We want our own low-inertia servo motor, with a holding brake and a multi-turn absolute encoder. It's for builders of packaging and pick-and-place machines, who buy it from our web shop, often as a replacement for a machine that is standing still. It has to go straight onto the bolt pattern, cables and drive they already have, because a motor that doesn't fit comes back the same week. Plan for 10,000 a year and a build cost under 400 euros.

Ratings: 230 V, 2.2 kW at 5000 rpm, 5.99 N m continuous at stall, 19.8 N m peak. Inertia with the brake stays below 0.0005 kg m². The brake holds 10.2 N m with the power off and releases on 24 V. The shaft takes 500 N sideways at the middle of its end, at full speed, for 20,000 hours. Halls are dusty but dry, up to 40 °C, so IP50 will do. Repair shops must be able to reach the brake and the encoder without disturbing the winding.

What it has to mate with: IEC flange FF115 (95 j6 pilot, four M8 bolts on a 115 mm circle, tightened from the motor's side), and a 19 k6 x 40 shaft end with a 6 mm key and an M6 end thread. Customers' cables have M23 plugs, nine-way for power and seventeen-way for feedback, and arrive from the front, the side or the rear. The drive reads Hiperface at 5 V and wants a thermal contact. Keep flange and body within 110 mm square, everything within 260 mm behind the mounting face whichever way the connectors point, and 155 mm high over the connectors. One fitter lifts it into place, so 8.5 kg at most.

# The design

**1. What the ratings ask**

2.2 kW at 5000 rpm is 2200 / 524 = 4.2 N m. The winding is sized by the 5.99 N m at stall, the keys and joints by the 19.8 N m peak. The front bearing is sized by the side load: 500 N x 203.5 / 168.5 = 604 N, from the middle of the shaft end and the bearings' spacing.

**2. A long, thin rotor**

Torque grows with diameter squared times length, inertia with diameter to the fourth times length. I take a 52.6 mm stator bore and a 76.5 mm stack. Core, magnets and the shaft inside them then have about 0.00033 kg m². A rotor a third larger across and as much shorter as the torque allows has 1.78 times that, 0.00059, and misses the limit before the brake is added.

The stall torque asks for 5.99 / (2π x 0.0263² x 0.0765) = 18 kPa of shear in the gap, which suits neodymium magnets in a closed motor. There are eight poles and twelve teeth, so cogging repeats every 15 degrees. Three magnet rows, each 5 degrees on from the last, spread over that. One sintered core with three keyways serves all three rows. An aramid band 0.3 mm thick holds the magnets and leaves a 0.5 mm air gap.

**3. Coils that never pass through a slot opening**

Each phase has four coils of 80 turns in parallel. At 11.9 A a 0.6 mm wire carries 2.98 A, or 10.5 A/mm², so the slots must be well filled and well cooled. Needle winding needs an open lane in every slot. Instead, the core is a star of teeth that is open outward, with a separate yoke. Coils are wound in layers on moulded formers and pushed on from outside, then the yoke is shrunk over the tips.

The sheets are 0.5 mm thick. At 333 Hz, 0.35 mm sheets would lose less, but the stack would need 219 instead of 153. The cost aim decides for 0.5 mm, and the motor runs warmer for it.

At 0.503 N m per ampere the line voltage induced at 5000 rpm is about 152 V, which leaves the 230 V drive room to push current.

**4. A housing between the bolt heads**

The winding's heat leaves through the housing, so the stator is shrunk into it and potted. The interference is 0.18 mm. At 125 °C the aluminium outgrows the steel by 90 x 12e-6 x 105 = 0.11 mm, and about 0.07 mm remains.

The housing is a 6063 extrusion of 98.3 mm square. Its scooped corners leave 8.8 mm from each mounting bolt's axis, enough for an M8 head and its key. In steel the same section would weigh 2.8 kg instead of 0.95, and the motor 9.1 kg. Even at 1 degree, a die casting's bore would have 3 mm of draft a side over 169 mm, all to be bored away again.

**5. One bearing fixed, one sliding**

The front bearing is a 6204, held both ways by a shoulder, a picked shim and circlips. Warm aluminium lets go of the outer ring by about 0.05 mm, so the ring is also bonded in. With a rating of about 12.8 kN it lasts (12,800 / 604)³ million turns, or 31,700 hours.

The rear one is a 6203 that slides against a wave spring. It has 1.2 mm to move, because the housing grows more than the shaft. An O-ring in its seat stops the outer ring from creeping.

The 42CrMo4 shaft sees 500 x 28 / 673 = 21 MPa of bending at the front circlip groove. Even a notch factor of 5 makes that about 100, where the steel endures about 300. The output key presses at about 50 MPa at peak torque, half of what a steel hub takes.

**6. The brake in front of the rear bearing**

Behind the bearing the brake would be easier to reach, but its dust would share a room with an optical encoder. In front of it, the rear housing's floor stands between them, apart from the windows for the leads. The price is that the rear bearing comes off with the brake and is renewed.

Six springs give 566 N on two faces at a friction radius of 28.1 mm: 2 x 0.42 x 566 x 0.0281 = 13.4 N m. It still holds 10.2 N m if friction falls to 0.33. Three spacers set the 0.15 mm gap.

**7. An encoder that is held but not pushed**

The encoder is bought. Its hub is drawn onto the shaft's tail by one screw. A spring-steel tether stops its body from turning but yields along the shaft.

**8. Connectors, leads and sealing**

Connectors on the rear face would reach 218.8 (encoder) + 2 (cover) + 40.8 = 262 mm, over the limit. They stand on a deck above the encoder. Straight ones with a cable plug would pass 155 mm of height, so they are angled and swivel 180 degrees outward, from front to rear.

The phase leads are 2.5 mm². They run in a sleeve through a channel in the brake's rim to a keyed socket in the rear housing's floor. The thermostats' leads take a channel on the other side. Plugs lead on to the connectors through 16 mm deck holes, where silicone bushes grip the leads. The earth pin makes first and ends at a screw on bare metal.

O-rings close the housing joints and connector bases, and a gasket the cover. IP50 needs no lip seal at the shaft, which saves its cost and drag.

**Making, for 10,000 a year**

- Housing: extruded, bored in one chucking, tapped at both ends.
- Front shield, rear housing, cover: die cast A380. The first two have 0.5 mm of stock on turned faces.
- Star and yoke sheets: stamped from M400-50A with bonding varnish.
- Formers: moulded PPS-GF40. Slot wedges: extruded PPSU, cut to length.
- Ring board: FR4 with four heavy copper layers, for three phases and the star point.
- Shaft: turned, keyways milled, seats ground.
- Rotor cores, brake body, brake hub: sintered, then finished where they fit.
- Balance rings (brass) and brake spacers: turned.
- Brake armature, plate and disc: blanked from S235. The phenolic lining is pressed round the disc and faced.
- Tether, gasket, labels: blanked or die cut. Lead bushes: moulded silicone. Springs: coiled.
- Bought: encoder, bearings, magnets, connectors, thermostats, plugs, seals, screws.

**Assembly and service**

1. Push the wound coils onto the star, shrink on the yoke, slide in the wedges, solder the ring board, fit sleeves and sockets.
2. Heat the housing to 200 °C, lower the stator in, pot it under vacuum.
3. Build and balance the rotor, join it to the front shield and its bearing, guide it into the stator and fit eight M4 screws.
4. Stand the motor shaft down. Lower the brake onto its hub, press on the rear bearing, fit the rear housing.
5. Fit encoder, connectors, earth lug and plugs, then the cover.

For service the cover exposes the encoder. With the rear housing off, a puller in the brake's tapped holes draws off the bearing and frees the brake. The winding stays untouched.

**Check against the brief**

- 5.99 N m continuous, 19.8 N m peak, 2.2 kW at 5000 rpm, 40 °C: to be tested in a heat run.
- Inertia: met by calculation, about 0.00043 kg m² with brake, shaft and balance rings, under 0.0005.
- Brake: 10.2 N m met by calculation, 13.4 at a friction of 0.42. The hot lining's friction and the release on 24 V when hot: to be tested.
- 500 N for 20,000 hours: met for bearing fatigue, 31,700 hours. The grease's life in the heat is to be tested.
- IP50: to be tested. The shaft relies on the bearing's own seals.
- Flange, shaft end, M23 plugs and their directions, thermal contact: met, with a 95 mm pilot, 10 mm holes on 115 mm, 19 x 40 with a 6 mm key and M6, nine and seventeen ways on swivels, and three thermostats in series.
- Contacts' order: to be checked against the customers' cables before release.
- Hiperface at 5 V: open until an encoder is found that stands the heat.
- Size: met for the motor alone. 98.6 mm wide over the labels and 99.4 mm high to the deck (limit 110), 223 mm behind the face (234 with connectors rearward, without the cable's plug; limit 260), 140 mm high (limit 155). Turned outward, a connector overhangs the side by 8 mm. A rearward plug needs more than the 26 mm left. The client has yet to say whether it counts; if so, the connectors must move forward.
- Mass: met, 7.3 kg of 8.5.
- Access to brake and encoder: met, at the price of a new rear bearing.
- Cost: not costed. Parts, tooling and labour have to be added up against the 400 euros before release. The 0.5 mm sheets, the single core type, the extrusion and the missing shaft seal serve it.

Weak spots, of which the heat stays open and I accept the others:

- The housing may reach about 120 °C at rated power, an estimate, hence the hot-surface labels. The rear end, near 112 °C, decides which encoder can be bought. None rated for that is chosen yet; if none is to be had, the losses must come down, first with 0.35 mm sheets.
- The closed brake leaves about 28 minutes of arc of play.
- The bonded front bearing needs heat to come out.

design.py (build123d, millimetres) builds the pieces and their assembly, and ends with product, the parts list, where each made piece names the folder of its shop programs. Its other words: bodies: what moves as one, the first standing still; joins: how the copies of a body hold; joints: a tree, each at 0 in the pose drawn; after: joints that move first; holds_by: the pair that keeps a setting, or hand, or load; stops: copies that meet at the end of a range; springs: their two ends; cables: drawn only; order: each copy with the way it comes from, and how far; show: about six seconds of the product at work; stands: false if it is held, hung or bolted down; mounted: what a wall, door or bench holds; part_of: the larger machine; in_place: wound, tied or threaded where it sits; yearly: how many are made in a year; spec: the ratings, loads, sizes and flows of such a product; drives: what moves each axis. Part 1 of 3:

FILE: design.py
"""Low-inertia brushless servo motor, 2.2 kW at 5000 rpm, with holding brake and multi-turn encoder.

Pieces on the motor's axis are built with z running rearward from the flange face, y up and x to the label's side.
"""
import functools
import math

from build123d import *


# ---- Frame
SQUARE = 98.3
HALF = SQUARE / 2
FLANGE_T = 10.2
HOUSING_END = 179.5
REAR_END = 212.5
STOCK = 0.5  # on cast faces that are machined
DRAFT = 1.5  # outside of the castings
CORE_DRAFT = 2.5  # on cores
CAST_R = 0.6  # in corners that are turned out afterwards
LEAD_IN = 0.5  # chamfer on seats and spigots
SPIGOT_PLAY = 0.07
CLEAR = {2.5: 2.9, 3: 3.4, 4: 4.5, 5: 5.5}  # clearance holes
PITCH = {2.5: 0.45, 3: 0.5, 4: 0.7, 5: 0.8, 6: 1}

# ---- Mounting face: IEC 60072 flange FF115
BOLT_CIRCLE = 115
BOLT_HOLE = 10
PILOT_D, PILOT_H = 95, 2.7  # j6
EAR_R, SPOT_D, SPOT_DEPTH = 8, 14.5, 0.3  # the ears, and the spot faces for the bolts' heads
BOLTS = [(BOLT_CIRCLE / 2, 45 + 90 * k) for k in range(4)]  # radius, angle

# ---- Housing section
RIB_TOP, RIB_FOOT = 31.8, 23
LAND = 12.2  # half the height of the side's middle face
CHANNEL_X, CHANNEL_TOP, CHANNEL_FOOT = 46.4, 19.8, 18.2
SCOOP_R, SHOULDER_R, EDGE_R = 9, 4, 0.8
TIE_OUT, TIE_ALONG = 45.1, 26.8  # the screw holes in the ribs
TIE_D, TIE_THREAD, TIE_DRILL = 4, 10, 13
FRONT_TIES = [(sx * a, sy * b) for sx in (1, -1) for sy in (1, -1) for a, b in ((TIE_OUT, TIE_ALONG), (TIE_ALONG, TIE_OUT))]
REAR_TIES = [(s * x, y) for s in (1, -1) for x, y in ((TIE_OUT, TIE_ALONG), (TIE_ALONG, -TIE_OUT))]
FRONT_BORE, STATOR_SEAT, REAR_BORE = 89, 90, 90.5
SPIGOT_L = 6
CORD, GLAND_W, GLAND_DEPTH, GLAND_LAND = 1.5, 2, 1.2, 1.6  # O-rings and their grooves

# ---- Front shield
NOTCH_DEPTH, NOTCH_R, NOTCH_RUN = 5.5, 4.2, 15
SEAL_BORE = 42  # takes the optional lip seal 20 x 42 x 7
FRONT_BEARING = (20, 47, 14)  # 6204
FRONT_BEARING_Z = 8
FRONT_BEARING_END = FRONT_BEARING_Z + FRONT_BEARING[2]
FRONT_SEAT = FRONT_BEARING[1] + 0.02  # H7: the outer ring is bonded in, and the compound is cured warm
SHIM_BORE, SHIM_T = 37, 0.3  # DIN 988, picked in steps of 0.05 to leave the bearing no end play
BORE_CLIP_T, BORE_CLIP_GROOVE, BORE_CLIP_SLOT = 1.75, 49.5, 1.85  # DIN 472 47 x 1.75
BORE_CLIP_END = FRONT_BEARING_END + SHIM_T + BORE_CLIP_T
SHIELD_HUB_D, SHIELD_HUB_END, SHIELD_NOSE_D, SHIELD_STEP_Z = 56, 28, 51, 3
POCKET_D, POCKET_FLOOR, SHIELD_BACK, SHIELD_RIB = 88, 7.5, 11, 4
EJECTOR_AT, EJECTOR_ASIDE, EJECTOR_R = 43, 7.5, 2.5  # a pad on each side of a rib
SHIELD_RING_BORE = 81

# ---- Rear housing and cover
PLATE_T = 3.3
PLATE_END = HOUSING_END + PLATE_T
DECK, DECK_HALF = 50.2, 33.8
CHEEK_TOP = 20
REAR_SIDE = [(33.1, 30.3, 2), (40.8, 19.4, 3), (45.9, 19.2, 2), (45.9, -31.1, 7), (33.3, -31.1, 3), (19.2, -44, 2), (18.8, -48.4, 2)]
WAIST_SIDE = [(33.55, 31, 2), (41.3, 20.2, 3), (48.7, CHEEK_TOP, 1), (48.7, -31.55, 1), (34, -31.55, 3), (20, -44.3, 2), (19.6, -48.85, 2)]
ROOT_SIDE = [(33.65, 33, 2), (42.2, 21, 3), (48.95, CHEEK_TOP + 0.5, 0.8), (48.95, -31.62, 0.8), (35.8, -31.62, 3), (21.4, -44.7, 2), (21, -48.95, 2)]
BLEND = 2.5  # from the plate to the waist
REAR_BEARING = (17, 40, 12)  # 6203
REAR_BEARING_Z = 177.5
REAR_SEAT = REAR_BEARING[1] + 0.02  # H7: the outer ring slides
CREEP_GROOVE, CREEP_Z = 42.5, REAR_BEARING_Z + REAR_BEARING[2] / 2  # an O-ring keeps the outer ring from creeping in the warm seat
WAVE_OD, WAVE_ID, WAVE_T, WAVE_HIGH, WAVE_BITE = 39.6, 33.2, 0.5, 1.9, 0.2
WAVE_Z = REAR_BEARING_Z + REAR_BEARING[2]
REAR_HUB_D, REAR_HUB_END, REAR_LIP_BORE = 48, 193.6, 32
FLOOR_Z, FLOOR_BACK = 177, 182
BRAKE_SEAT = 77.3  # centres the brake
CHEEK_CORE, CHEEK_CORE_D, CHEEK_CORE_DEPTH = (42.6, -26.3), 6.5, 24.5
CAVITY_D, LOFT_HALF, LOFT_TOP = 82.6, 28.5, 43  # the encoder's room and the loft under the deck
BAY_AT, BAY_ANGLES, BAY_R = 30, (19, 58), 14  # bays thin the wall at its corners; angles from the bottom
PHASE_ANGLE, SWITCH_ANGLE = 270 + BAY_ANGLES[1], 270 - BAY_ANGLES[1]  # mains and signal leads come up in opposite bays
WINDOWS = [(PHASE_ANGLE, 26.5, 41.5, 18, 6), (SWITCH_ANGLE, 33, 41.9, 10.5, 4)]  # for the sockets: angle, inner and outer radius, width, corner
RIB_T, RIB_H, RIBS = 2.5, 5, [(44, 0), (44, 48), (50, 120), (44, 180), (44, 240), (44, 300)]  # reach and angle
BOSS_D, BOSS_TOP, BOSS_THREAD, BOSS_DRILL = 8, 193.5, 7.5, 9
EARTH_AT, EARTH_WASHER_T = (33, 0), 0.5
COVER_TOP, COVER_T = 47.6, 2
COVER_SCREWS = [(s * x, y) for s in (1, -1) for x, y in ((29.6, 36.6), (40, -25))]
COVER_THREAD, COVER_DRILL = 6.5, 7.5
SCREW_LAND, SCREW_LAND_WAYS = 5.6, (0, -45, 180, 225)  # under each cover screw: width, and the way to the rim
TROUGH_D, TROUGH_DEPTH, DOME_D, DOME_H, DOME_SLOPE, DOME_R = 80.6, 3.2, 74, 7.6, 53, 10
GASKET_T, GASKET_GAP, GASKET_PLAY, COVER_RIM = 1, 0.8, 0.3, 1.1
COVER_Z = REAR_END + GASKET_GAP
LABEL, LABEL_Z = (36, 22, 0.15), 141

# ---- Connectors: M23 angled receptacles on square flanges
PLUG_X, PLUG_Z = 19.2, 196.2
BASE_SQUARE, BASE_HOLES, BASE_T, BASE_H = 27.2, 22, 3.5, 10.5
NECK_D, NECK_TOP, COLUMN_D, SWIVEL_D = 24.4, 13, 25.2, 22
BARREL_D, BARREL_H, BARREL_END, MOUTH_D, MOUTH_END = 26.6, 26.8, 24, 23, 38
ELBOW_TOP, ELBOW_BACK, ELBOW_BORE, MITRE_TOP = 40.8, 14.5, 18.5, 6
RIDGE_W, RIDGE_H, DIMPLE_D, DIMPLE_AT = 6.5, 0.3, 3, 17.5
INSERT_D, INSERT_BACK, INSERT_FACE, PIN_BARREL, PIN_OUT = 19, 17, 29, 6, 7
PIN_SUNK, EARTH_AHEAD = 3, 1.5  # each barrel lies in a chamber of its own, and the earth pin makes first
DECK_HOLE, BASE_SEAL = 16, 20  # the plugs and the earth lug pass the hole
BASE_SCREWS = [(sx * BASE_HOLES / 2, sy * BASE_HOLES / 2) for sx in (1, -1) for sy in (1, -1)]
DECK_THREAD, DECK_DRILL = 5.4, 6.2
THICK_LEAD, THIN_LEAD, CORE_LEAD = 3.2, 1.8, 1.6  # 2.5, 0.5 and 0.25 mm2, over their 600 V FEP insulation
BEND = 3  # a lead's least radius, in diameters
BUSH_L, BUSH_HEAD, BUSH_HEAD_T, BUSH_GRIP, BUSH_WAY_AT = 8, 17.6, 1.2, 0.2, 4.8  # it lines the hole through the whole deck
PHASE_PIN_ANGLES, BRAKE_PIN_ANGLES = (-15, -90, -165), (62, 118)  # the same in the insert and in the bush
BUSH_WAYS = [*[(BUSH_WAY_AT, angle, THICK_LEAD) for angle in PHASE_PIN_ANGLES], (0, 0, THICK_LEAD), *[(BUSH_WAY_AT, angle, THIN_LEAD) for angle in BRAKE_PIN_ANGLES]]

# ---- Keyed plugs under the cover
MOTOR_PLUG, SMALL_PLUG = (3, 4.4, 5.2, 14, 7), (2, 2.8, 4.2, 10, 4)  # ways, pitch, thickness, length of the socket and of the plug's head
PLUG_WALL, PLUG_KEY = 0.6, 0.8
PHASE_WAY, SWITCH_WAY, BRAKE_WAY = (37.8, PHASE_ANGLE), (38.8, SWITCH_ANGLE), (29.3, PHASE_ANGLE)  # radius and angle
SOCKET_TOP = FLOOR_BACK + 4  # all three sockets stand this far through the rear housing's floor
SMALL_SOCKET_Z = SOCKET_TOP - SMALL_PLUG[3]
SLEEVE_T, SLEEVE_PLAY = 0.5, 0.2

# ---- Stator: 12 teeth, four coils of 80 turns in parallel to a phase, in star
# The teeth form a star that is open outward. The coils are wound in layers on formers, and pushed on before the yoke closes the slots.
TEETH = 12
SHEET_T, SHEETS = 0.5, 153  # the stacks are built to height, within one sheet
STACK_Z = 38
STACK_L = SHEET_T * SHEETS
STACK_END = STACK_Z + STACK_L
# Shrunk into the housing at 200 C. With the housing at its 125 C, 0.07 is left, which holds over 200 N m.
STATOR_D, STATOR_BORE = STATOR_SEAT + 0.18, 52.6
TOOTH_W, SHOE, YOKE = 7.4, 27.6, 39.3  # shoe and yoke: from the axis along a tooth
BRIDGE_T, BRIDGE_W, SLOT_R, SHOE_R = 0.5, 3.2, 0.3, 0.1  # the bridges between the shoes saturate
TIP_SEAT, TIP_PRESS, TIP_PLAY = 80.2, 0.04, 0.04  # the warmed yoke is shrunk onto the teeth, which key into it
FORMER_T, FORMER_PLAY, FORMER_END_PLAY, FORMER_DRAFT, SADDLE_H, SADDLE_R = 0.8, 0.05, 0.25, 0.6, 2.25, 2
COIL_FROM, COIL_TO, COIL_HEAD, COIL_GAP, COIL_R = 28.5, 37.8, 7.6, 0.3, 4
WEDGE_T, WEDGE_WING = 0.5, 3
FORMER_BACK = YOKE - WEDGE_T - 0.05
POST_W, POST_H = 6, 13  # the formers carry the board
TAIL_D, TAILS = 0.7, [(30.7, 5.7), (30.7, -5.7)]
BOARD_OD, BOARD_ID, BOARD_T, BOARD_NOTCH = 88, 55, 1.6, (39.5, 12)  # the notch: its floor and width
BOARD_Z = STACK_END + POST_H
BOARD_TOP = BOARD_Z + BOARD_T
TAIL_HOLE, LEAD_HOLE, PAD_PITCH = 1, 2.3, 6.3
SWITCH_D, SWITCH_H, SWITCH_AT, SWITCH_COILS = 9, 4, 33.3, (6, 7, 8)  # a thermostat on one coil of each phase
SWITCH_LEAD_Z, SWITCH_LINK_AT, SWITCH_TURN = STACK_END + COIL_HEAD + 1.4, 33.7, 10  # the end leads turn so many degrees from their thermostats
SWITCH_EXIT = (42.4, SWITCH_ANGLE)  # where they pass the board, far from its copper
POTTING_COVER, POTTING_BORE = 1.6, STATOR_BORE + 0.2

# ---- Rotor: 8 poles in three rows, each 5 degrees on from the last
POLES, ROWS, SKEW = 8, 3, 5
ROW_L = 25.4
ROTOR_SEAT, BALANCE_BORE, CORE_BORE = 22.06, 22, 22.12  # the rings are pressed on; the brittle cores slide on their key and are bonded
CORE_FLAT, CORE_CORNER = 21.5, 0.8
CORE_KEYWAYS = (-135 + SKEW, 0, 135 - SKEW)  # one for each row
MAGNET_W, MAGNET_T, MAGNET_R, MAGNET_L = 16, 4, 14, 25.2
BAND_T = 0.3
BALANCE_D, BALANCE_T = 48, 4
CORE_Z = STACK_Z + (STACK_L - ROWS * ROW_L) / 2
COLLAR_END = CORE_Z - BALANCE_T

# ---- Brake: spring applied, rated 10.2 N m, released by 24 V
# It slips at 2 x 0.42 x 566 N x 28.1 mm = 13.4 N m. The play at the hub and at the spacers adds up to 28 minutes of arc.
BRAKE_D, BRAKE_BORE, BRAKE_L, BRAKE_EDGE = 77, 22, 28.5, 0.6
COIL_POCKET = (45, 64, 22.5)  # inside, outside, depth
RELIEF_D, RELIEF_DEPTH, RELIEF_DRAFT = 42, 0.7, 10  # in the back: room for the rear bearing to slide as the housing warms
BRAKE_GAP = 0.15  # within 0.05: the spacers are turned to length, the armature ground, and the disc finished after it is lined
ARMATURE_T, ARMATURE_BORE, CLIP_ROOM, FIXED_T, FIXED_BORE = 4.8, 23.5, (29, 1.3), 3.9, 42
DISC_D, DISC_T, LINING_BORE = 62, 5, 50
CARRIER_D, CARRIER_T, CARRIER_NOTCHES, CARRIER_NOTCH_D = 58, 2.5, 8, 5
BRAKE_SCREWS = [(35, 30 + 120 * k) for k in range(3)]
BRAKE_THREAD = 9.5
BRAKE_DOWEL, DOWEL_D, DOWEL_L, DOWEL_IN, DOWEL_SEAT, DOWEL_HOLE, DOWEL_FUNNEL = (35, 90), 3, 20, 7, 2.98, 3.1, 6  # clocks the brake
LEAD_NOTCHES, LEAD_NOTCH_FLOOR = [(PHASE_ANGLE, 19), (SWITCH_ANGLE, 9)], 35  # channels for the sleeves: angle and width
SPACER_D, SPACER_BORE, SPACER_PLAY, SPACER_MOUTH = 7, 4.2, 0.1, 5  # the armature's reamed holes are open at its rim
SPRINGS = [(16.5, 60 * k) for k in range(6)]
SPRING_D, SPRING_WIRE, SPRING_COILS, SPRING_FREE, SPRING_POCKET, SPRING_DEPTH = 6.5, 1.2, 10, 24.8, 7, 18  # 94 N each
BRAKE_LEAD_HOLE, BRAKE_SOCKET_SEAT = 1.9, 7.1
HUB_AF, HUB_D, HUB_L, HUB_BORE, HUB_PLAY, HUB_EDGE, HUB_LAND = 30, 38, 16, 20, 0.06, 0.4, 0.25
HUB_TURN, CARRIER_HOLE_R = 45, 3  # the hub's keyway lies under a corner
BRAKE_Z = FLOOR_Z - BRAKE_L
ARMATURE_Z = BRAKE_Z - BRAKE_GAP - ARMATURE_T
DISC_Z = ARMATURE_Z - DISC_T
FIXED_Z = DISC_Z - FIXED_T
SPACER_L = BRAKE_Z - DISC_Z
HUB_END = ARMATURE_Z - 0.8  # clears the armature over all tolerances and the linings' wear
HUB_Z = HUB_END - HUB_L

# ---- Encoder and its tether
ENCODER_D, ENCODER_L, ENCODER_HUB_D, ENCODER_BORE, ENCODER_HUB_Z, ENCODER_WEB = 48, 21, 18, 12, 195, (208, 212)
ENCODER_SCREWS, PAD_D, PAD_H, PAD_THREAD = [(18.5, 90), (18.5, 270)], 5.2, 1, 6  # two pads, square to the tether's legs
SOCKET_ANGLE, SOCKET_Z, SOCKET_OUT, PLUG_OUT, PLUG_PITCH = -8, 4.5, 26.5, 29.5, 2
TETHER_T, TETHER_R, TETHER_STEP, TETHER_TURN = 0.3, 1.2, 3, 120
TETHER_D, TETHER_BORE, TETHER_W, TETHER_KNEE, TETHER_FOOT, TETHER_TIP, TETHER_SLOT, TETHER_CORNER = 46, 26, 16, 26, 32.5, 37, 5, 2
TETHER_Z = BOSS_TOP + TETHER_STEP
ENCODER_Z = TETHER_Z + TETHER_T + PAD_H

# ---- Shaft: IEC 60072 end 19 k6 x 40, keys DIN 6885, end thread DIN 332
SHAFT_D, SHAFT_OUT, SHAFT_END = 19, 40, 207
COLLAR_D, PRESS_LEAD = 26, 10
KEY_B, KEY_T1, KEY_T2, KEYWAY_B = 6, 3.5, 2.8, 5.97  # keyways P9
CLIP_T, CLIP_GROOVE, CLIP_SLOT = 1.2, 19, 1.3  # DIN 471 20 x 1.2
SHAFT_STEPS = [  # diameter, and where it ends
    (SHAFT_D, 0),
    (FRONT_BEARING[0] + 0.01, FRONT_BEARING_END),  # k5
    (COLLAR_D, COLLAR_END),
    (ROTOR_SEAT, STACK_END + BALANCE_T + 1),
    (BALANCE_BORE - 0.2, HUB_Z),
    (HUB_BORE - 0.05, REAR_BEARING_Z),
    (REAR_BEARING[0] + 0.01, WAVE_Z + 1),  # k5
    (15.5, ENCODER_HUB_Z),
    (ENCODER_BORE - 0.02, SHAFT_END),
]
CLIP_GROOVES = (FRONT_BEARING_Z - CLIP_SLOT, HUB_END)
KEYWAYS = [(25, -SHAFT_OUT / 2, SHAFT_D), (70, STACK_Z + STACK_L / 2, BALANCE_BORE), (14, HUB_Z + HUB_L / 2, HUB_BORE)]  # length, middle, shaft
NOSE_THREAD, TAIL_THREAD = (6, 16, 20), (5, 13, 17)  # size, thread depth, drill depth

MIN_Z = (Align.CENTER, Align.CENTER, Align.MIN)


def polar(r, angle):
    return r * math.cos(math.radians(angle)), r * math.sin(math.radians(angle))


def rise(length, angle):
    return length * math.tan(math.radians(angle))


def both_sides(half):
    """A closed outline from its right half, given from the top down."""
    return [*half, *[(-x, *rest) for x, *rest in reversed(half)]]


def outline(corners, plane=Plane.XY):
    """A sketch through corners (x, y), or (x, y, radius) where they are rounded."""
    with BuildSketch(plane) as sketch:
        with BuildLine():
            Polyline([corner[:2] for corner in corners], close=True)
        make_face()
        for x, y, radius in (corner for corner in corners if len(corner) > 2):
            fillet(sketch.vertices().sort_by_distance((x, y, 0))[0], radius)
    return sketch.sketch


def half_section(corners):
    """Half a section (radius, z), to be revolved about z."""
    return outline(corners, Plane.XZ)


def inset(corners, by):
    """A clockwise outline of rounded corners, moved inward all round."""
    moved = []
    for before, (x, y, radius), after in zip([corners[-1], *corners], corners, [*corners[1:], corners[0]]):
        into, out = (Vector(x, y) - Vector(*before[:2])).normalized(), (Vector(*after[:2]) - Vector(x, y)).normalized()
        shift = (into + out).cross(Vector(0, 0, 1)) * (by / (1 + into.dot(out)))
        moved.append((x + shift.X, y + shift.Y, radius + math.copysign(by, into.cross(out).Z)))
    return moved


def drilled(d, depth, thread=0):
    """The section of a hole from z = 0 downward, with the drill's point; if tapped, d is the thread's size."""
    core = d - PITCH[d] if thread else d
    mouth = [(d / 2, 0), (d / 2, -thread), (core / 2, -thread)] if thread else [(d / 2, 0)]
    return [(0, 0), *mouth, (core / 2, -depth), (0, -depth - rise(core / 2, 20))]


@functools.cache
def blind_hole(d, depth, thread=0):
    with BuildPart() as hole:
        revolve(half_section(drilled(d, depth, thread)), Axis.Z)
    return hole.part


def facing_front(z):
    return Plane((0, 0, z), x_dir=(1, 0, 0), z_dir=(0, 0, -1))


def beside(way, across):
    """A point beside the place (radius, angle), so far anticlockwise along the tangent."""
    return tuple(a + b for a, b in zip(polar(*way), polar(across, way[1] + 90)))


def in_row(ways, pitch):
    return [pitch * (k - (ways - 1) / 2) for k in range(ways)]


def rim_notch(floor, width, angle, corner=1):
    """The corners of a notch that is open outward."""
    deep = SQUARE / 2
    return [beside((deep, angle), width / 2), (*beside((floor, angle), width / 2), corner), (*beside((floor, angle), -width / 2), corner), beside((deep, angle), -width / 2)]


# ------------------------------------------------------------------ Housing, shields and cover

UPPER_SIDE = [(HALF, RIB_TOP, EDGE_R), (HALF, RIB_FOOT, EDGE_R), (CHANNEL_X, CHANNEL_TOP, EDGE_R), (CHANNEL_X, CHANNEL_FOOT, EDGE_R), (HALF, LAND, EDGE_R)]
UPPER_CORNER = [(RIB_TOP, HALF, SHOULDER_R), (RIB_TOP, RIB_TOP, SCOOP_R)]
LOWER_HALF = [(x, -y, r) for x, y, r in reversed(UPPER_CORNER + UPPER_SIDE)]
HOUSING_SECTION = both_sides(UPPER_CORNER + UPPER_SIDE + LOWER_HALF)
HOUSING_BORE = [  # from the rear; the stator stops on the step to the front bore
    (REAR_BORE / 2 + LEAD_IN, HOUSING_END), (REAR_BORE / 2, HOUSING_END - 3 * LEAD_IN), (REAR_BORE / 2, STACK_END + 3), (STATOR_SEAT / 2, STACK_END + 1),
    (STATOR_SEAT / 2, STACK_Z), (FRONT_BORE / 2, STACK_Z), (FRONT_BORE / 2, FLANGE_T + 3 * LEAD_IN), (FRONT_BORE / 2 + LEAD_IN, FLANGE_T)]


def make_housing():
    with BuildPart() as housing:
        extrude(outline(HOUSING_SECTION, Plane.XY.offset(FLANGE_T)), HOUSING_END - FLANGE_T, dir=(0, 0, 1))
        revolve(half_section([(0, HOUSING_END), *HOUSING_BORE, (0, FLANGE_T)]), Axis.Z, mode=Mode.SUBTRACT)
        hole = blind_hole(TIE_D, TIE_DRILL, TIE_THREAD)
        for face, ties in ((facing_front(FLANGE_T), FRONT_TIES), (Plane.XY.offset(HOUSING_END), REAR_TIES)):
            with Locations(face), Locations(*ties):
                add(hole, mode=Mode.SUBTRACT)
    return housing.part


def spigot(bore, root, way):
    """The section of a spigot with its O-ring groove, from its root to its tip."""
    r, tip, floor = (bore - SPIGOT_PLAY) / 2, root + way * SPIGOT_L, bore / 2 - GLAND_DEPTH
    near, far = root + way * GLAND_LAND, root + way * (GLAND_LAND + GLAND_W)
    return [(r, root), (r, near), (floor, near), (floor, far), (r, far), (r, tip - way * LEAD_IN), (r - LEAD_IN, tip)]


def notch_outline():
    """The recess for one shield screw, in the flange's edge."""
    out, ear, floor = HALF + 2, TIE_ALONG + NOTCH_R, TIE_OUT - NOTCH_R
    return [(ear, out), (ear, floor, NOTCH_R - 0.2), (TIE_ALONG - NOTCH_R / 2, floor, NOTCH_R - 0.2), (NOTCH_RUN - 2, out)]


@functools.cache
def shield_casting():
    face, back, nose = -STOCK, FLANGE_T + STOCK, -PILOT_H - STOCK
    ring_end, hub_end, lip = FLANGE_T + SPIGOT_L + STOCK, SHIELD_HUB_END + STOCK, FRONT_BEARING_Z + STOCK
    seat, seal, pilot, ring = FRONT_BEARING[1] / 2 - STOCK, SEAL_BORE / 2 - STOCK, PILOT_D / 2 + STOCK, FRONT_BORE / 2 + STOCK
    with BuildPart() as shield:
        with BuildSketch(Plane.XY.offset(back)):
            RectangleRounded(SQUARE, SQUARE, EAR_R)
        extrude(amount=face - back, taper=DRAFT)
        revolve(half_section([(0, nose), (pilot - 0.15, nose), (pilot, face, CAST_R), (pilot + 0.7, face), (pilot + 0.7, face + 1), (0, face + 1)]), Axis.Z)
        notch = extrude(outline(notch_outline(), Plane.XY.offset(NOTCH_DEPTH)), NOTCH_DEPTH - nose, dir=(0, 0, -1), taper=-CORE_DRAFT, mode=Mode.PRIVATE)
        with PolarLocations(0, 4):
            add([notch, notch.mirror(Plane.YZ)], mode=Mode.SUBTRACT)
        revolve(half_section([(0, back - 1), (ring + 1, back - 1), (ring + 1, back), (ring + 0.2, back, CAST_R), (ring, ring_end), (SHIELD_RING_BORE / 2, ring_end), (SHIELD_RING_BORE / 2 - 0.4, SHIELD_BACK, 1.5),
                         (SHIELD_HUB_D / 2 + 0.6, SHIELD_BACK, 1.5), (SHIELD_HUB_D / 2, hub_end), (0, hub_end)]), Axis.Z)
        # a ring pocket in the face, crossed by ribs on the diagonals, each between two ejector pads
        revolve(half_section([(SHIELD_NOSE_D / 2, nose), (SHIELD_NOSE_D / 2 + 0.3, SHIELD_STEP_Z, 1), (SHIELD_HUB_D / 2, SHIELD_STEP_Z, 0.8), (SHIELD_HUB_D / 2 + 0.3, POCKET_FLOOR, 1.5),
                         (POCKET_D / 2, POCKET_FLOOR, 1.5), (POCKET_D / 2 + 0.5, nose)]), Axis.Z, mode=Mode.SUBTRACT)
        with BuildSketch(Plane.XY.offset(POCKET_FLOOR)):
            with PolarLocations(0, 2, 45, 180):
                Rectangle(POCKET_D + 2, SHIELD_RIB)
            with PolarLocations(EJECTOR_AT, 4, 45), Locations((0, EJECTOR_ASIDE), (0, -EJECTOR_ASIDE)):
                Circle(EJECTOR_R + 0.3)
        extrude(amount=-POCKET_FLOOR, taper=CORE_DRAFT)
        revolve(half_section([(0, nose), (seal + 0.2, nose), (seal - 0.25, lip), (seat - 0.35, lip, CAST_R), (seat + 0.25, hub_end), (0, hub_end)]), Axis.Z, mode=Mode.SUBTRACT)
        with Locations(*[(*polar(*bolt), face) for bolt in BOLTS]):
            Cone(BOLT_HOLE / 2 - 0.3, BOLT_HOLE / 2 - 0.8, back - face, align=MIN_Z, mode=Mode.SUBTRACT)
    return shield.part


SHIELD_BORE = [  # from the inside: lead-in, circlip groove, bearing seat, shoulder, seal bore
    (FRONT_SEAT / 2 + LEAD_IN, SHIELD_HUB_END), (FRONT_SEAT / 2, SHIELD_HUB_END - LEAD_IN), (FRONT_SEAT / 2, BORE_CLIP_END), (BORE_CLIP_GROOVE / 2, BORE_CLIP_END),
    (BORE_CLIP_GROOVE / 2, BORE_CLIP_END - BORE_CLIP_SLOT), (FRONT_SEAT / 2, BORE_CLIP_END - BORE_CLIP_SLOT), (FRONT_SEAT / 2, FRONT_BEARING_Z),
    (SEAL_BORE / 2, FRONT_BEARING_Z), (SEAL_BORE / 2, LEAD_IN - PILOT_H), (SEAL_BORE / 2 + LEAD_IN, -PILOT_H)]


def make_front_shield():
    ring_end, between = FLANGE_T + SPIGOT_L, (SHIELD_HUB_D + SHIELD_RING_BORE) / 4
    with BuildPart() as shield:
        add(shield_casting())
        turned = [(SQUARE, 0), (PILOT_D / 2, 0), (PILOT_D / 2, LEAD_IN - PILOT_H), (PILOT_D / 2 - LEAD_IN, -PILOT_H), *reversed(SHIELD_BORE),
                  (between, SHIELD_HUB_END), (between, ring_end), *reversed(spigot(FRONT_BORE, FLANGE_T, 1)), (SQUARE, FLANGE_T)]
        revolve(half_section(turned), Axis.Z, mode=Mode.INTERSECT)
        with Locations(Plane.XY.offset(FLANGE_T)):
            with Locations(*[polar(*bolt) for bolt in BOLTS]):
                Hole(SPOT_D / 2, SPOT_DEPTH)
                with Locations((0, 0, -SPOT_DEPTH)):
                    CounterSinkHole(BOLT_HOLE / 2, BOLT_HOLE / 2 + LEAD_IN, FLANGE_T, 90)
            with Locations(*FRONT_TIES):
                Hole(CLEAR[TIE_D] / 2, FLANGE_T)
    return shield.part


def cavity_outline(plane):
    loft_room = outline(both_sides([(LOFT_HALF, LOFT_TOP, 2), (LOFT_HALF / 2, 0)]))
    with BuildSketch(plane) as sketch:
        Circle(CAVITY_D / 2)
        add(loft_room)
        with Locations(*[polar(BAY_AT, side * angle - 90) for angle in BAY_ANGLES for side in (1, -1)]):
            Circle(BAY_R)
        fillet(sketch.vertices().filter_by(lambda v: abs(math.hypot(v.X, v.Y) - CAVITY_D / 2) < 0.01 and abs(v.Y) > 1), 2)
    return sketch.sketch


BOSSES = [EARTH_AT, (TETHER_FOOT, TETHER_TURN), (TETHER_FOOT, TETHER_TURN + 180)]


@functools.cache
def rear_casting():
    front, end, tip, floor = HOUSING_END - STOCK, REAR_END + STOCK, HOUSING_END - SPIGOT_L - STOCK, FLOOR_Z - STOCK
    ring, bore, hub, seat = REAR_BORE / 2 + STOCK, BRAKE_SEAT / 2 - STOCK, REAR_HUB_D / 2, REAR_SEAT / 2 - STOCK
    lip = WAVE_Z + WAVE_HIGH - STOCK
    plate = both_sides([(DECK_HALF + 0.1, DECK + 1.05, 1), (DECK_HALF + 0.1, RIB_TOP, 4), *UPPER_SIDE, *LOWER_HALF])
    stations = ((PLATE_END, ROOT_SIDE, 0.85), (PLATE_END + BLEND, WAIST_SIDE, 0.75), (end, REAR_SIDE, 0.3))  # with the stock on the deck
    channel = [(HALF + 1, RIB_FOOT + 1.5), (CHANNEL_X - 0.2, CHANNEL_TOP + 0.1, EDGE_R), (CHANNEL_X - 0.2, CHANNEL_FOOT - 0.1, EDGE_R), (HALF + 1, LAND - 2.8)]
    with BuildPart() as rear_housing:
        loft([outline(both_sides([(side[0][0], DECK + stock, 1), *side]), Plane.XY.offset(z)) for z, side, stock in stations], ruled=True)
        # the housing's channels run out in the tapering cheeks
        run_out = extrude(outline(channel, Plane.XY.offset(PLATE_END)), end - PLATE_END + 1, dir=(-rise(1, 0.8), 0, 1), mode=Mode.PRIVATE)
        with PolarLocations(0, 2):
            add([run_out, run_out.mirror(Plane.XZ)], mode=Mode.SUBTRACT)
        loft([outline(plate, Plane.XY.offset(front)), outline(inset(plate, rise(PLATE_END - front, DRAFT)), Plane.XY.offset(PLATE_END))], ruled=True)
        revolve(half_section([(0, front + 1), (ring + 0.9, front + 1), (ring + 0.9, front), (ring + 0.2, front, CAST_R), (ring, tip), (bore + 0.1, tip), (bore - 0.2, floor, CAST_R), (0, floor)]), Axis.Z)
        room = extrude(cavity_outline(Plane.XY.offset(end)), end - FLOOR_BACK, dir=(0, 0, -1), taper=DRAFT, mode=Mode.PRIVATE)
        add(room.fillet(0.8, room.edges().group_by(Axis.Z)[0]), mode=Mode.SUBTRACT)
        with Locations(*[(side * CHEEK_CORE[0], CHEEK_CORE[1], front) for side in (1, -1)]):
            Cone(CHEEK_CORE_D / 2, CHEEK_CORE_D / 2 - rise(CHEEK_CORE_DEPTH, CORE_DRAFT), CHEEK_CORE_DEPTH, align=MIN_Z, mode=Mode.SUBTRACT)
        revolve(half_section([(0, FLOOR_BACK - 1), (hub + 2.2, FLOOR_BACK - 1), (hub + 2.2, FLOOR_BACK), (hub + 0.5, FLOOR_BACK, 1.5), (hub, REAR_HUB_END, 0.8), (0, REAR_HUB_END)]), Axis.Z)
        with BuildSketch(Plane.XY.offset(FLOOR_BACK)):
            for reach, angle in RIBS:
                with PolarLocations((hub + reach) / 2, 1, angle):
                    Rectangle(reach - hub + 1, RIB_T + 0.5)
        extrude(amount=RIB_H, taper=CORE_DRAFT)
        with Locations(*[(*polar(*boss), FLOOR_BACK) for boss in BOSSES]):
            Cone(BOSS_D / 2 + 0.4, BOSS_D / 2, BOSS_TOP + STOCK - FLOOR_BACK, align=MIN_Z)
        with BuildSketch(Plane.XY.offset(FLOOR_BACK)):
            for angle, inner, outer, width, corner in WINDOWS:
                with PolarLocations((inner + outer) / 2, 1, angle):
                    RectangleRounded(outer - inner, width, corner)
        extrude(amount=FLOOR_BACK - tip, dir=(0, 0, -1), taper=-CORE_DRAFT, mode=Mode.SUBTRACT)
        with Locations((*polar(*BRAKE_DOWEL), floor)):
            Cone(DOWEL_FUNNEL / 2, DOWEL_HOLE / 2 - 0.2, DOWEL_FUNNEL / 2, align=MIN_Z, mode=Mode.SUBTRACT)
        revolve(half_section([(0, floor), (seat + 0.25, floor), (seat - 0.25, lip, CAST_R), (REAR_LIP_BORE / 2, lip), (REAR_LIP_BORE / 2 + 0.3, REAR_HUB_END), (0, REAR_HUB_END)]), Axis.Z, mode=Mode.SUBTRACT)
    return rear_housing.part


REAR_BORES = [  # turned in one chucking with the spigot: the brake's seat, and the bearing's
    (BRAKE_SEAT / 2 + LEAD_IN, HOUSING_END - SPIGOT_L), (BRAKE_SEAT / 2, HOUSING_END - SPIGOT_L + LEAD_IN), (BRAKE_SEAT / 2, FLOOR_Z),
    (REAR_SEAT / 2 + LEAD_IN, FLOOR_Z), (REAR_SEAT / 2, FLOOR_Z + LEAD_IN), (REAR_SEAT / 2, WAVE_Z + WAVE_HIGH)]
DECK_PLANE = Plane((0, DECK, PLUG_Z), x_dir=(1, 0, 0), z_dir=(0, 1, 0))
DECK_SCREWS = [(side * PLUG_X + x, y) for side in (1, -1) for x, y in BASE_SCREWS]
DECK_HOLE_DEPTH = 12


def make_rear_housing():
    with BuildPart() as rear_housing:
        add(rear_casting())
        revolve(half_section([(SQUARE, REAR_END), (SQUARE, HOUSING_END), *spigot(REAR_BORE, HOUSING_END, -1), *REAR_BORES, (0, WAVE_Z + WAVE_HIGH), (0, REAR_END)]), Axis.Z, mode=Mode.INTERSECT)
        split(bisect_by=DECK_PLANE, keep=Keep.BOTTOM)
        with Locations((0, 0, CREEP_Z)):
            Cylinder(CREEP_GROOVE / 2, GLAND_W, mode=Mode.SUBTRACT)
        with Locations((*polar(*BRAKE_DOWEL), FLOOR_BACK)):
            Hole(DOWEL_HOLE / 2, FLOOR_BACK - FLOOR_Z)
        with Locations(*[(*polar(*boss), BOSS_TOP) for boss in BOSSES]):
            Cylinder(BOSS_D / 2 + 1, 1, align=MIN_Z, mode=Mode.SUBTRACT)
        with Locations(Plane.XY.offset(PLATE_END)), Locations(*REAR_TIES):
            Hole(CLEAR[TIE_D] / 2, PLATE_T + 1)
        with Locations(Plane.XY.offset(FLOOR_BACK)), Locations(*[polar(*screw) for screw in BRAKE_SCREWS]):
            Hole(CLEAR[4] / 2, FLOOR_BACK - FLOOR_Z)
        earth_hole, foot_hole = blind_hole(4, BOSS_DRILL, BOSS_THREAD), blind_hole(3, BOSS_DRILL, BOSS_THREAD)
        cover_hole, deck_hole = blind_hole(3, COVER_DRILL, COVER_THREAD), blind_hole(3, DECK_DRILL, DECK_THREAD)
        for boss, hole in zip(BOSSES, (earth_hole, foot_hole, foot_hole)):
            with Locations((*polar(*boss), BOSS_TOP)):
                add(hole, mode=Mode.SUBTRACT)
        with Locations(Plane.XY.offset(REAR_END)), Locations(*COVER_SCREWS):
            add(cover_hole, mode=Mode.SUBTRACT)
        with Locations(DECK_PLANE):
            with Locations((PLUG_X, 0), (-PLUG_X, 0)):
                CounterSinkHole(DECK_HOLE / 2, DECK_HOLE / 2 + LEAD_IN, DECK_HOLE_DEPTH, 90)
            with Locations(*DECK_SCREWS):
                add(deck_hole, mode=Mode.SUBTRACT)
    return rear_housing.part


COVER_OUTLINE = both_sides([(REAR_SIDE[0][0], COVER_TOP, 2), *REAR_SIDE])
TROUGH_FLOOR, CROWN_TOP = COVER_T - TROUGH_DEPTH, COVER_T + DOME_H
CROWN = DOME_D / 2 - rise(CROWN_TOP - TROUGH_FLOOR, 90 - DOME_SLOPE)
COVER_SKIN = [(0, CROWN_TOP), (CROWN, CROWN_TOP, DOME_R), (DOME_D / 2, TROUGH_FLOOR, 1.5), (TROUGH_D / 2 - 0.9, TROUGH_FLOOR, 1.2), (TROUGH_D / 2, COVER_T, 0.5)]


def screw_lands(play=0):
    """A land runs from each screw to the cover's rim, and bears on the housing with it."""
    with BuildSketch() as sketch:
        for screw, way in zip(COVER_SCREWS, SCREW_LAND_WAYS):
            with Locations(screw), PolarLocations(SCREW_LAND / 2, 1, way):
                Rectangle(SCREW_LAND + 2 * play, SCREW_LAND + 2 * play)
    return sketch.sketch


def make_cover():
    """The gasket's seat is z = 0; the rim round it bears on the housing and sets the squeeze, and the bead under the trough centres it."""
    bead, shift, under, ceiling = CAVITY_D / 2 - 0.3, rise(COVER_T, DOME_SLOPE / 2), TROUGH_FLOOR - COVER_T, CROWN_TOP - COVER_T
    foot, seat, lands = Plane.XY.offset(-GASKET_GAP), outline(inset(COVER_OUTLINE, COVER_RIM)), screw_lands()
    with BuildPart() as cover:
        loft([outline(COVER_OUTLINE, foot), outline(inset(COVER_OUTLINE, rise(COVER_T, 2 * DRAFT)), Plane.XY.offset(COVER_T))], ruled=True)
        fillet(cover.edges().group_by(Axis.Z)[-1], 0.6)
        with BuildSketch(foot):
            add(seat)
            add(lands, mode=Mode.SUBTRACT)
            with Locations(*COVER_SCREWS):
                Circle(CLEAR[3] / 2)
        extrude(amount=GASKET_GAP, dir=(0, 0, 1), mode=Mode.SUBTRACT)
        Cylinder(bead + 0.6, COVER_T, align=MIN_Z, mode=Mode.SUBTRACT)
        revolve(half_section([*COVER_SKIN, (bead + 0.6, COVER_T), (bead + 0.6, 0), (bead, 0, 0.5), (bead - 0.3, under, 1.5), (DOME_D / 2 - shift, under, 3), (CROWN - shift, ceiling, DOME_R - COVER_T), (0, ceiling)]), Axis.Z)
        with Locations(*COVER_SCREWS):
            Cone(CLEAR[3] / 2, CLEAR[3] / 2 + 0.1, COVER_T, align=MIN_Z, mode=Mode.SUBTRACT)
    return cover.part


def make_gasket():
    """Soft silicone, 30 Shore A, squeezed by a fifth. It seals inside the screws, whose slots open outward."""
    edge, lands = outline(inset(COVER_OUTLINE, COVER_RIM + GASKET_PLAY)), screw_lands(GASKET_PLAY)
    with BuildPart() as gasket:
        with BuildSketch():
            add(edge)
            Circle(CAVITY_D / 2 + GASKET_PLAY, mode=Mode.SUBTRACT)
            add(lands, mode=Mode.SUBTRACT)
            with Locations(*COVER_SCREWS):
                Circle(CLEAR[3] / 2, mode=Mode.SUBTRACT)
        extrude(amount=GASKET_T)
    return gasket.part


def make_label():
    with BuildPart() as label:
        with BuildSketch():
            RectangleRounded(*LABEL[:2], 2.5)
        extrude(amount=LABEL[2])
    return label.part


# ------------------------------------------------------------------ Stator

HALF_PITCH = 180 / TEETH


def in_slot(along, across):
    """A point given along and across a tooth, as seen from the slot beside it, which lies on +x."""
    x, y = polar(math.hypot(along, across), math.degrees(math.atan2(across, along)) - HALF_PITCH)
    return x, y


def slot_edge(along, gap=0):
    """How far across a tooth the middle of the slot lies, less a gap."""
    return rise(along, HALF_PITCH) - gap


def both_flanks(side):
    """A closed outline from its half below the x axis."""
    return [*side, *[(x, -y, *rest) for x, y, *rest in reversed(side) if y]]


SHOE_TIP = in_slot(SHOE, slot_edge(SHOE, BRIDGE_W / 2 / math.cos(math.radians(HALF_PITCH))))
BRIDGE_NOTCH = [(STATOR_BORE / 2 + BRIDGE_T, -BRIDGE_W / 2, SLOT_R), SHOE_TIP]
SLOT = both_flanks([*BRIDGE_NOTCH, (*in_slot(SHOE, TOOTH_W / 2), SHOE_R), in_slot(TIP_SEAT / 2 + 2, TOOTH_W / 2)])


def make_lamination():
    """The star: twelve teeth, joined at the bore by thin bridges."""
    slot = outline(SLOT)
    with BuildPart() as lamination:
        with BuildSketch():
            Circle((TIP_SEAT + TIP_PRESS) / 2)
            Circle(STATOR_BORE / 2, mode=Mode.SUBTRACT)
            with PolarLocations(0, TEETH, HALF_PITCH):
                add(slot, mode=Mode.SUBTRACT)
        extrude(amount=SHEET_T)
    return lamination.part


def yoke_opening():
    with BuildSketch() as opening:
        with PolarLocations(YOKE, TEETH):
            Rectangle(4, TOOTH_W + TIP_PLAY)
        Circle(TIP_SEAT / 2, mode=Mode.INTERSECT)
        RegularPolygon(YOKE, TEETH, major_radius=False, rotation=HALF_PITCH)
    return opening.sketch


def make_yoke_lamination():
    opening = yoke_opening()
    with BuildPart() as lamination:
        with BuildSketch():
            Circle(STATOR_D / 2)
            add(opening, mode=Mode.SUBTRACT)
        extrude(amount=SHEET_T)
    return lamination.part


WINDING_L = STACK_L + 2 * COIL_HEAD
TUBE = (TOOTH_W + 2 * (2 * FORMER_PLAY + FORMER_T), STACK_L + 2 * SADDLE_H, SADDLE_R)  # what the wire is wound on: width, length, corner
FORMER_MIDDLE = (SHOE + FORMER_BACK) / 2


def flange_outline(back, face, half):
    """A former's flange in plan: flat at its back, and with draft on the face toward the coil."""
    edge = face - math.copysign(rise(half, FORMER_DRAFT), face - back)
    return outline(both_flanks([(back, -half), (edge, -half), (face, 0)]))


def make_coil_former():
    """It sits on the tooth that lies on +x; the stack's middle is z = 0. Its flanges cover shoe and yoke, and the inner one runs on as a post."""
    with BuildPart() as former:
        extrude(flange_outline(SHOE, COIL_FROM, slot_edge(SHOE, COIL_GAP)), WINDING_L / 2, both=True)
        extrude(flange_outline(FORMER_BACK, COIL_TO, slot_edge(COIL_TO, COIL_GAP)), WINDING_L / 2, both=True)
        extrude(flange_outline(SHOE, COIL_FROM, POST_W / 2), STACK_L / 2 + POST_H, dir=(0, 0, 1))
        with BuildSketch(Plane.YZ.offset(SHOE)):
            RectangleRounded(*TUBE)
        extrude(amount=FORMER_BACK - SHOE)
        with BuildSketch(Plane.YZ.offset(FORMER_MIDDLE)):
            Rectangle(TOOTH_W + 2 * FORMER_PLAY, STACK_L + 2 * FORMER_END_PLAY)
        extrude(amount=FORMER_BACK - FORMER_MIDDLE, both=True, taper=-0.5, mode=Mode.SUBTRACT)
    return former.part


def make_coil():
    """80 turns of 0.6 mm wire in layers, where 86 would fit; both tails stand up to the board."""
    with BuildPart() as coil:
        for along in (COIL_FROM, COIL_TO):
            with BuildSketch(Plane.YZ.offset(along)):
                RectangleRounded(2 * slot_edge(along, COIL_GAP), WINDING_L, COIL_R)
        loft(ruled=True)
        with BuildSketch(Plane.YZ.offset(COIL_FROM)):
            RectangleRounded(*TUBE)
        extrude(amount=COIL_TO - COIL_FROM, mode=Mode.SUBTRACT)
        with Locations(*[(*tail, WINDING_L / 2 - 1) for tail in TAILS]):
            Cylinder(TAIL_D / 2, POST_H - COIL_HEAD + BOARD_T + 1.5, align=MIN_Z)
    return coil.part


def wedge_outline():
    """A blade between the two coils of a slot, and two wings that close the joint between their formers toward the yoke."""
    near, far, gap = FORMER_BACK + 0.02, FORMER_BACK + 0.02 + WEDGE_T, WEDGE_T / 2 / math.cos(math.radians(HALF_PITCH))
    tip = slot_edge(near, WEDGE_WING)
    return outline(both_flanks([(in_slot(SHOE, slot_edge(SHOE))[0], -WEDGE_T / 2), in_slot(near, slot_edge(near, gap)), in_slot(near, tip), in_slot(far, tip), (in_slot(far, slot_edge(far))[0], 0)]))


def make_slot_wedge():
    with BuildPart() as wedge:
        extrude(wedge_outline(), WINDING_L, dir=(0, 0, 1))
    return wedge.part


PHASE_PADS = [beside(PHASE_WAY, across) for across in in_row(3, PAD_PITCH)]


def board_outline():
    notch = outline(rim_notch(*BOARD_NOTCH, SWITCH_ANGLE, 2))
    with BuildSketch() as sketch:
        Circle(BOARD_OD / 2)
        Circle(BOARD_ID / 2, mode=Mode.SUBTRACT)
        add(notch, mode=Mode.SUBTRACT)
    return sketch.sketch


def make_ring_board():
    with BuildPart() as board:
        extrude(board_outline(), BOARD_T)
        with PolarLocations(0, TEETH), Locations(*TAILS):
            Hole(TAIL_HOLE / 2)
        with Locations(*PHASE_PADS):
            Hole(LEAD_HOLE / 2)
    return board.part


def make_thermal_switch():
    """A bimetal disc in a cap of reinforced insulation."""
    with BuildPart() as switch:
        Cylinder(SWITCH_D / 2, SWITCH_H, align=MIN_Z)
        fillet(switch.edges().group_by(Axis.Z)[-1], 1)
    return switch.part


SWITCH_ANGLES = [360 / TEETH * k for k in SWITCH_COILS]


def switch_leads():
    """The corners of the thermostats' leads: from each end of the row up into the sleeve, and two links that put all three in series."""
    ends = []
    for angle, side, across in zip(SWITCH_ANGLES[::2], (1, -1), in_row(*SMALL_PLUG[:2])):
        centre, turn = (Vector(*polar(*place), SWITCH_LEAD_Z) for place in ((SWITCH_AT, angle), (SWITCH_EXIT[0], angle + side * SWITCH_TURN)))
        start, foot = centre + (turn - centre).normalized() * (SWITCH_D / 2 - 0.2), beside(SWITCH_EXIT, across)
        ends.append([tuple(start), tuple(turn), (*foot, SWITCH_LEAD_Z), (*foot, BOARD_TOP), (*beside(SWITCH_WAY, across), SMALL_SOCKET_Z)])
    reach = slot_edge(SWITCH_AT, SWITCH_D / 2 - 0.2)
    return [*ends, *[[(*beside((SWITCH_LINK_AT, angle + HALF_PITCH), side * reach), SWITCH_LEAD_Z) for side in (-1, 1)] for angle in SWITCH_ANGLES[:2]]]


def make_sleeve(plug, lead, foot_pitch, foot_out, hollow=True):
    """A flat sleeve round a row of leads, from the board on z = 0 to their socket on the z axis."""
    ways, pitch, _, length, _ = plug
    with BuildPart() as sleeve:
        for wall, mode in [(SLEEVE_T, Mode.ADD), (0, Mode.SUBTRACT)] if hollow else [(SLEEVE_T, Mode.ADD)]:
            for x, z, spread in ((foot_out, 0, foot_pitch), (0, SOCKET_TOP - length - BOARD_TOP, pitch)):
                with BuildSketch(Plane.XY.offset(z)), Locations((x, 0)):
                    SlotCenterToCenter((ways - 1) * spread, lead + SLEEVE_PLAY + 2 * wall, rotation=90)
            loft(ruled=True, mode=mode)
    return sleeve.part


SLEEVES = [(PHASE_WAY, (MOTOR_PLUG, THICK_LEAD, PAD_PITCH, 0)), (SWITCH_WAY, (SMALL_PLUG, CORE_LEAD, SMALL_PLUG[1], SWITCH_EXIT[0] - SWITCH_WAY[0]))]

def make_potting():
    """Resin, cast under vacuum round a mandrel: a cap over each end of the winding, and a rib behind each bridge."""
    front, rear, bore = STACK_Z - COIL_HEAD - POTTING_COVER, BOARD_TOP + POTTING_COVER, POTTING_BORE / 2
    rib = outline(both_flanks([*BRIDGE_NOTCH, (in_slot(SHOE, slot_edge(SHOE))[0], 0)]))
    former, coil, switch, board = make_coil_former(), make_coil(), make_thermal_switch(), board_outline()
    sleeves = [(way, make_sleeve(*sizes, hollow=False)) for way, sizes in SLEEVES]
    with BuildPart() as potting:
        revolve(half_section([(bore + LEAD_IN, front), (FRONT_BORE / 2, front), (FRONT_BORE / 2, STACK_Z), (bore, STACK_Z), (bore, front + LEAD_IN)]), Axis.Z)
        revolve(half_section([(bore, STACK_END), (STATOR_SEAT / 2, STACK_END), *HOUSING_BORE[3:1:-1], (REAR_BORE / 2, rear), (bore, rear)]), Axis.Z)
        with BuildSketch(Plane.XY.offset(STACK_Z)), PolarLocations(0, TEETH, HALF_PITCH):
            add(rib)
        extrude(amount=STACK_L)
        with BuildSketch(Plane.XY.offset(STACK_Z - COIL_HEAD)):
            RegularPolygon(YOKE, TEETH, major_radius=False, rotation=HALF_PITCH)
            RegularPolygon(SHOE, TEETH, major_radius=False, rotation=HALF_PITCH, mode=Mode.SUBTRACT)
        extrude(amount=WINDING_L, mode=Mode.SUBTRACT)
        with Locations((0, 0, STACK_Z + STACK_L / 2)), PolarLocations(0, TEETH):
            add([former, coil], mode=Mode.SUBTRACT)
        with BuildSketch(Plane.XY.offset(BOARD_Z)):
            add(board)
        extrude(amount=BOARD_T, mode=Mode.SUBTRACT)
        with Locations(*[(*polar(SWITCH_AT, angle), STACK_END + COIL_HEAD) for angle in SWITCH_ANGLES]):
            add(switch, mode=Mode.SUBTRACT)
        for way, sleeve in sleeves:
            with Locations(Pos(*polar(*way), BOARD_TOP) * Rot(0, 0, way[1])):
                add(sleeve, mode=Mode.SUBTRACT)
        for corners in switch_leads():
            with BuildLine() as path:
                FilletPolyline(corners, radius=BEND * CORE_LEAD) if corners[2:] else Line(corners)
            with BuildSketch(Plane(corners[0], z_dir=Vector(corners[1]) - Vector(corners[0]))):
                Circle(CORE_LEAD / 2 + 0.05)
            sweep(path=path.line, mode=Mode.SUBTRACT)
    return potting.part


# ------------------------------------------------------------------ Rotor

def shaft_profile(stocks=(0,) * len(SHAFT_STEPS)):
    """The shaft's outside from nose to tail, with a chamfer on every step; stocks are left on the steps for grinding."""
    points, start, before = [], -SHAFT_OUT, 0
    for (d, end), (after, _), stock in zip(SHAFT_STEPS, [*SHAFT_STEPS[1:], (0, 0)], stocks):
        first, last = (min(LEAD_IN, (d - other) / 8) if d > other else 0 for other in (before, after))
        points += [(d / 2 - first, start), (d / 2 + stock, start + first + stock)] if first else [(d / 2 + stock, start)]
        if 0 < d - after < LEAD_IN:  # a shallow cone leads onto the press seat
            points += [(d / 2 + stock, end - (d / 2 + stock - after / 2) / rise(1, PRESS_LEAD))]
        else:
            points += [(d / 2 + stock, end - last - stock), (d / 2 - last, end)] if last else [(d / 2 + stock, end)]
        start, before = end, d
    return points


def make_shaft():
    with BuildPart() as shaft:
        revolve(half_section([(0, -SHAFT_OUT), *shaft_profile(), (0, SHAFT_END)]), Axis.Z)
        for z in CLIP_GROOVES:
            revolve(half_section([(CLIP_GROOVE / 2, z), (COLLAR_D / 2, z), (COLLAR_D / 2, z + CLIP_SLOT), (CLIP_GROOVE / 2, z + CLIP_SLOT)]), Axis.Z, mode=Mode.SUBTRACT)
        for length, middle, d in KEYWAYS:
            with BuildSketch(Plane((0, d / 2 - KEY_T1, middle), x_dir=(0, 0, 1), z_dir=(0, 1, 0))):
                SlotOverall(length, KEYWAY_B)
            extrude(amount=KEY_B, mode=Mode.SUBTRACT)
        for face, (d, thread, depth) in ((facing_front(-SHAFT_OUT), NOSE_THREAD), (Plane.XY.offset(SHAFT_END), TAIL_THREAD)):
            hole = blind_hole(d, depth, thread)
            with Locations(face):
                add(hole, mode=Mode.SUBTRACT)
                CounterSinkHole(d / 2, d / 2 + 1, 2, 60)  # centre for grinding
    return shaft.part


def keyed_bore(d, angles, stock=0):
    """A bore with DIN 6885 keyways; angle 0 is +y."""
    with BuildSketch() as sketch:
        Circle(d / 2 - stock)
        for angle in angles:
            RectangleRounded(KEY_B + 0.1, d / 2 + KEY_T2, 0.25, rotation=angle, align=(Align.CENTER, Align.MIN))
    return sketch.sketch


def core_outline():
    """A flat for each magnet, with the corners between them broken."""
    with BuildSketch() as sketch:
        RegularPolygon(CORE_FLAT, POLES, major_radius=False, rotation=180 / POLES)
        chamfer(sketch.vertices(), CORE_CORNER)
    return sketch.sketch


def make_rotor_core():
    with BuildPart() as core:
        extrude(core_outline(), ROW_L)
        extrude(keyed_bore(CORE_BORE, CORE_KEYWAYS), ROW_L, mode=Mode.SUBTRACT)
        with Locations(facing_front(0)):
            CounterSinkHole(CORE_BORE / 2, CORE_BORE / 2 + LEAD_IN, 1, 90)
    return core.part


CROWN_CENTRE = CORE_FLAT + MAGNET_T - MAGNET_R


def make_magnet():
    """A loaf on the flat at +x. All are alike: the finished rotor is magnetised, north and south in turn."""
    with BuildPart() as magnet:
        with BuildSketch():
            with Locations((CROWN_CENTRE, 0)):
                Circle(MAGNET_R)
            with Locations((CORE_FLAT + MAGNET_T, 0)):
                Rectangle(2 * MAGNET_T, MAGNET_W, mode=Mode.INTERSECT)
        extrude(amount=MAGNET_L / 2, both=True)
    return magnet.part


def make_band():
    """Wound under tension, it lies on the magnets' crowns and spans the gaps."""
    with BuildPart() as band:
        for radius, mode in ((MAGNET_R + BAND_T, Mode.ADD), (MAGNET_R, Mode.SUBTRACT)):
            with BuildSketch():
                RegularPolygon(CROWN_CENTRE, POLES)
                offset(amount=radius)
            extrude(amount=MAGNET_L / 2, both=True, mode=mode)
    return band.part


def ring_section(bore, d, length, edge):
    """A plain ring with all four edges broken."""
    a, b = bore / 2, d / 2
    return [(a + edge, 0), (b - edge, 0), (b, edge), (b, length - edge), (b - edge, length), (a + edge, length), (a, length - edge), (a, edge)]


def make_balance_ring():
    with BuildPart() as ring:
        revolve(half_section(ring_section(BALANCE_BORE, BALANCE_D, BALANCE_T, LEAD_IN)), Axis.Z)
    return ring.part


# ------------------------------------------------------------------ Brake

BRAKE_SECTION = [(BRAKE_BORE / 2, 0), (COIL_POCKET[0] / 2, 0), (COIL_POCKET[0] / 2, COIL_POCKET[2]), (COIL_POCKET[1] / 2, COIL_POCKET[2]), (COIL_POCKET[1] / 2, 0),
                 (BRAKE_D / 2, 0), (BRAKE_D / 2, BRAKE_L), (RELIEF_D / 2 + rise(RELIEF_DEPTH, RELIEF_DRAFT), BRAKE_L),
                 (RELIEF_D / 2, BRAKE_L - RELIEF_DEPTH), (BRAKE_BORE / 2, BRAKE_L - RELIEF_DEPTH)]


def brake_outline():
    """The rim of body, armature and plate, with the channels in which the stator's leads pass."""
    notches = [outline(rim_notch(LEAD_NOTCH_FLOOR, width, angle)) for angle, width in LEAD_NOTCHES]
    with BuildSketch() as sketch:
        Circle(BRAKE_D / 2)
        add(notches, mode=Mode.SUBTRACT)
    return sketch.sketch


BRAKE_LEADS = [beside(BRAKE_WAY, across) for across in in_row(*SMALL_PLUG[:2])]


def make_brake_body():
    """Its poles lie on z = 0."""
    with BuildPart() as body:
        revolve(half_section(BRAKE_SECTION), Axis.Z)
        chamfer(body.edges().group_by(Axis.Z)[-1].sort_by(SortBy.RADIUS)[-1], BRAKE_EDGE)
        for angle, width in LEAD_NOTCHES:
            extrude(outline(rim_notch(LEAD_NOTCH_FLOOR, width, angle)), BRAKE_L, dir=(0, 0, 1), mode=Mode.SUBTRACT)
        with Locations(Plane.XY.offset(BRAKE_L)):
            with Locations(polar(*BRAKE_WAY)):
                Hole(BRAKE_SOCKET_SEAT / 2, FLOOR_Z - SMALL_SOCKET_Z)
            with Locations(*BRAKE_LEADS):
                Hole(BRAKE_LEAD_HOLE / 2, BRAKE_L - COIL_POCKET[2])
            with Locations(polar(*BRAKE_DOWEL)):
                CounterSinkHole(DOWEL_SEAT / 2, DOWEL_SEAT / 2 + 0.3, DOWEL_IN + 1.5, 90)
        with Locations(*[polar(*spring) for spring in SPRINGS]):
            Cylinder(SPRING_POCKET / 2, SPRING_DEPTH, align=MIN_Z, mode=Mode.SUBTRACT)
        for z in (0, BRAKE_L):  # one drilled hole, tapped from both ends
            with Locations(*[(*polar(*screw), z) for screw in BRAKE_SCREWS]):
                Hole((4 - PITCH[4]) / 2, BRAKE_L)
                Hole(4 / 2, BRAKE_THREAD)
    return body.part


def make_ring(bore, d, length):
    with BuildPart() as ring:
        with BuildSketch():
            Circle(d / 2)
            Circle(bore / 2, mode=Mode.SUBTRACT)
        extrude(amount=length)
    return ring.part


def make_brake_coil():
    """1160 turns of 0.355 mm wire in resin, 34.5 ohm. At 155 C and 21.6 V it gives 474 ampere-turns; the widest new gap needs 330, and 0.1 of wear raises that to 455."""
    return make_ring(COIL_POCKET[0] + 0.4, COIL_POCKET[1] - 0.4, COIL_POCKET[2] - 1)


def make_armature():
    """Its friction face is z = 0, with a recess for the hub's circlip."""
    rim = brake_outline()
    with BuildPart() as armature:
        with BuildSketch():
            add(rim)
            for r, angle in BRAKE_SCREWS:
                with PolarLocations(r + SPACER_D / 2, 1, angle):
                    SlotCenterToCenter(SPACER_D, SPACER_MOUTH, mode=Mode.SUBTRACT)
        extrude(amount=ARMATURE_T)
        with Locations(*[polar(*screw) for screw in BRAKE_SCREWS]):  # it slides on the spacers, which take the torque
            Hole((SPACER_D + SPACER_PLAY) / 2)
        with Locations(facing_front(0)):
            CounterBoreHole(ARMATURE_BORE / 2, CLIP_ROOM[0] / 2, CLIP_ROOM[1])
    return armature.part


def make_fixed_plate():
    with BuildPart() as plate:
        extrude(brake_outline(), FIXED_T)
        Hole(FIXED_BORE / 2)
        with Locations(*[polar(*screw) for screw in BRAKE_SCREWS]):
            Hole(CLEAR[4] / 2)
    return plate.part


def carrier_outline():
    """The notches in its rim key the lining."""
    with BuildSketch() as sketch:
        Circle(CARRIER_D / 2)
        with PolarLocations(CARRIER_D / 2, CARRIER_NOTCHES):
            Circle(CARRIER_NOTCH_D / 2, mode=Mode.SUBTRACT)
    return sketch.sketch
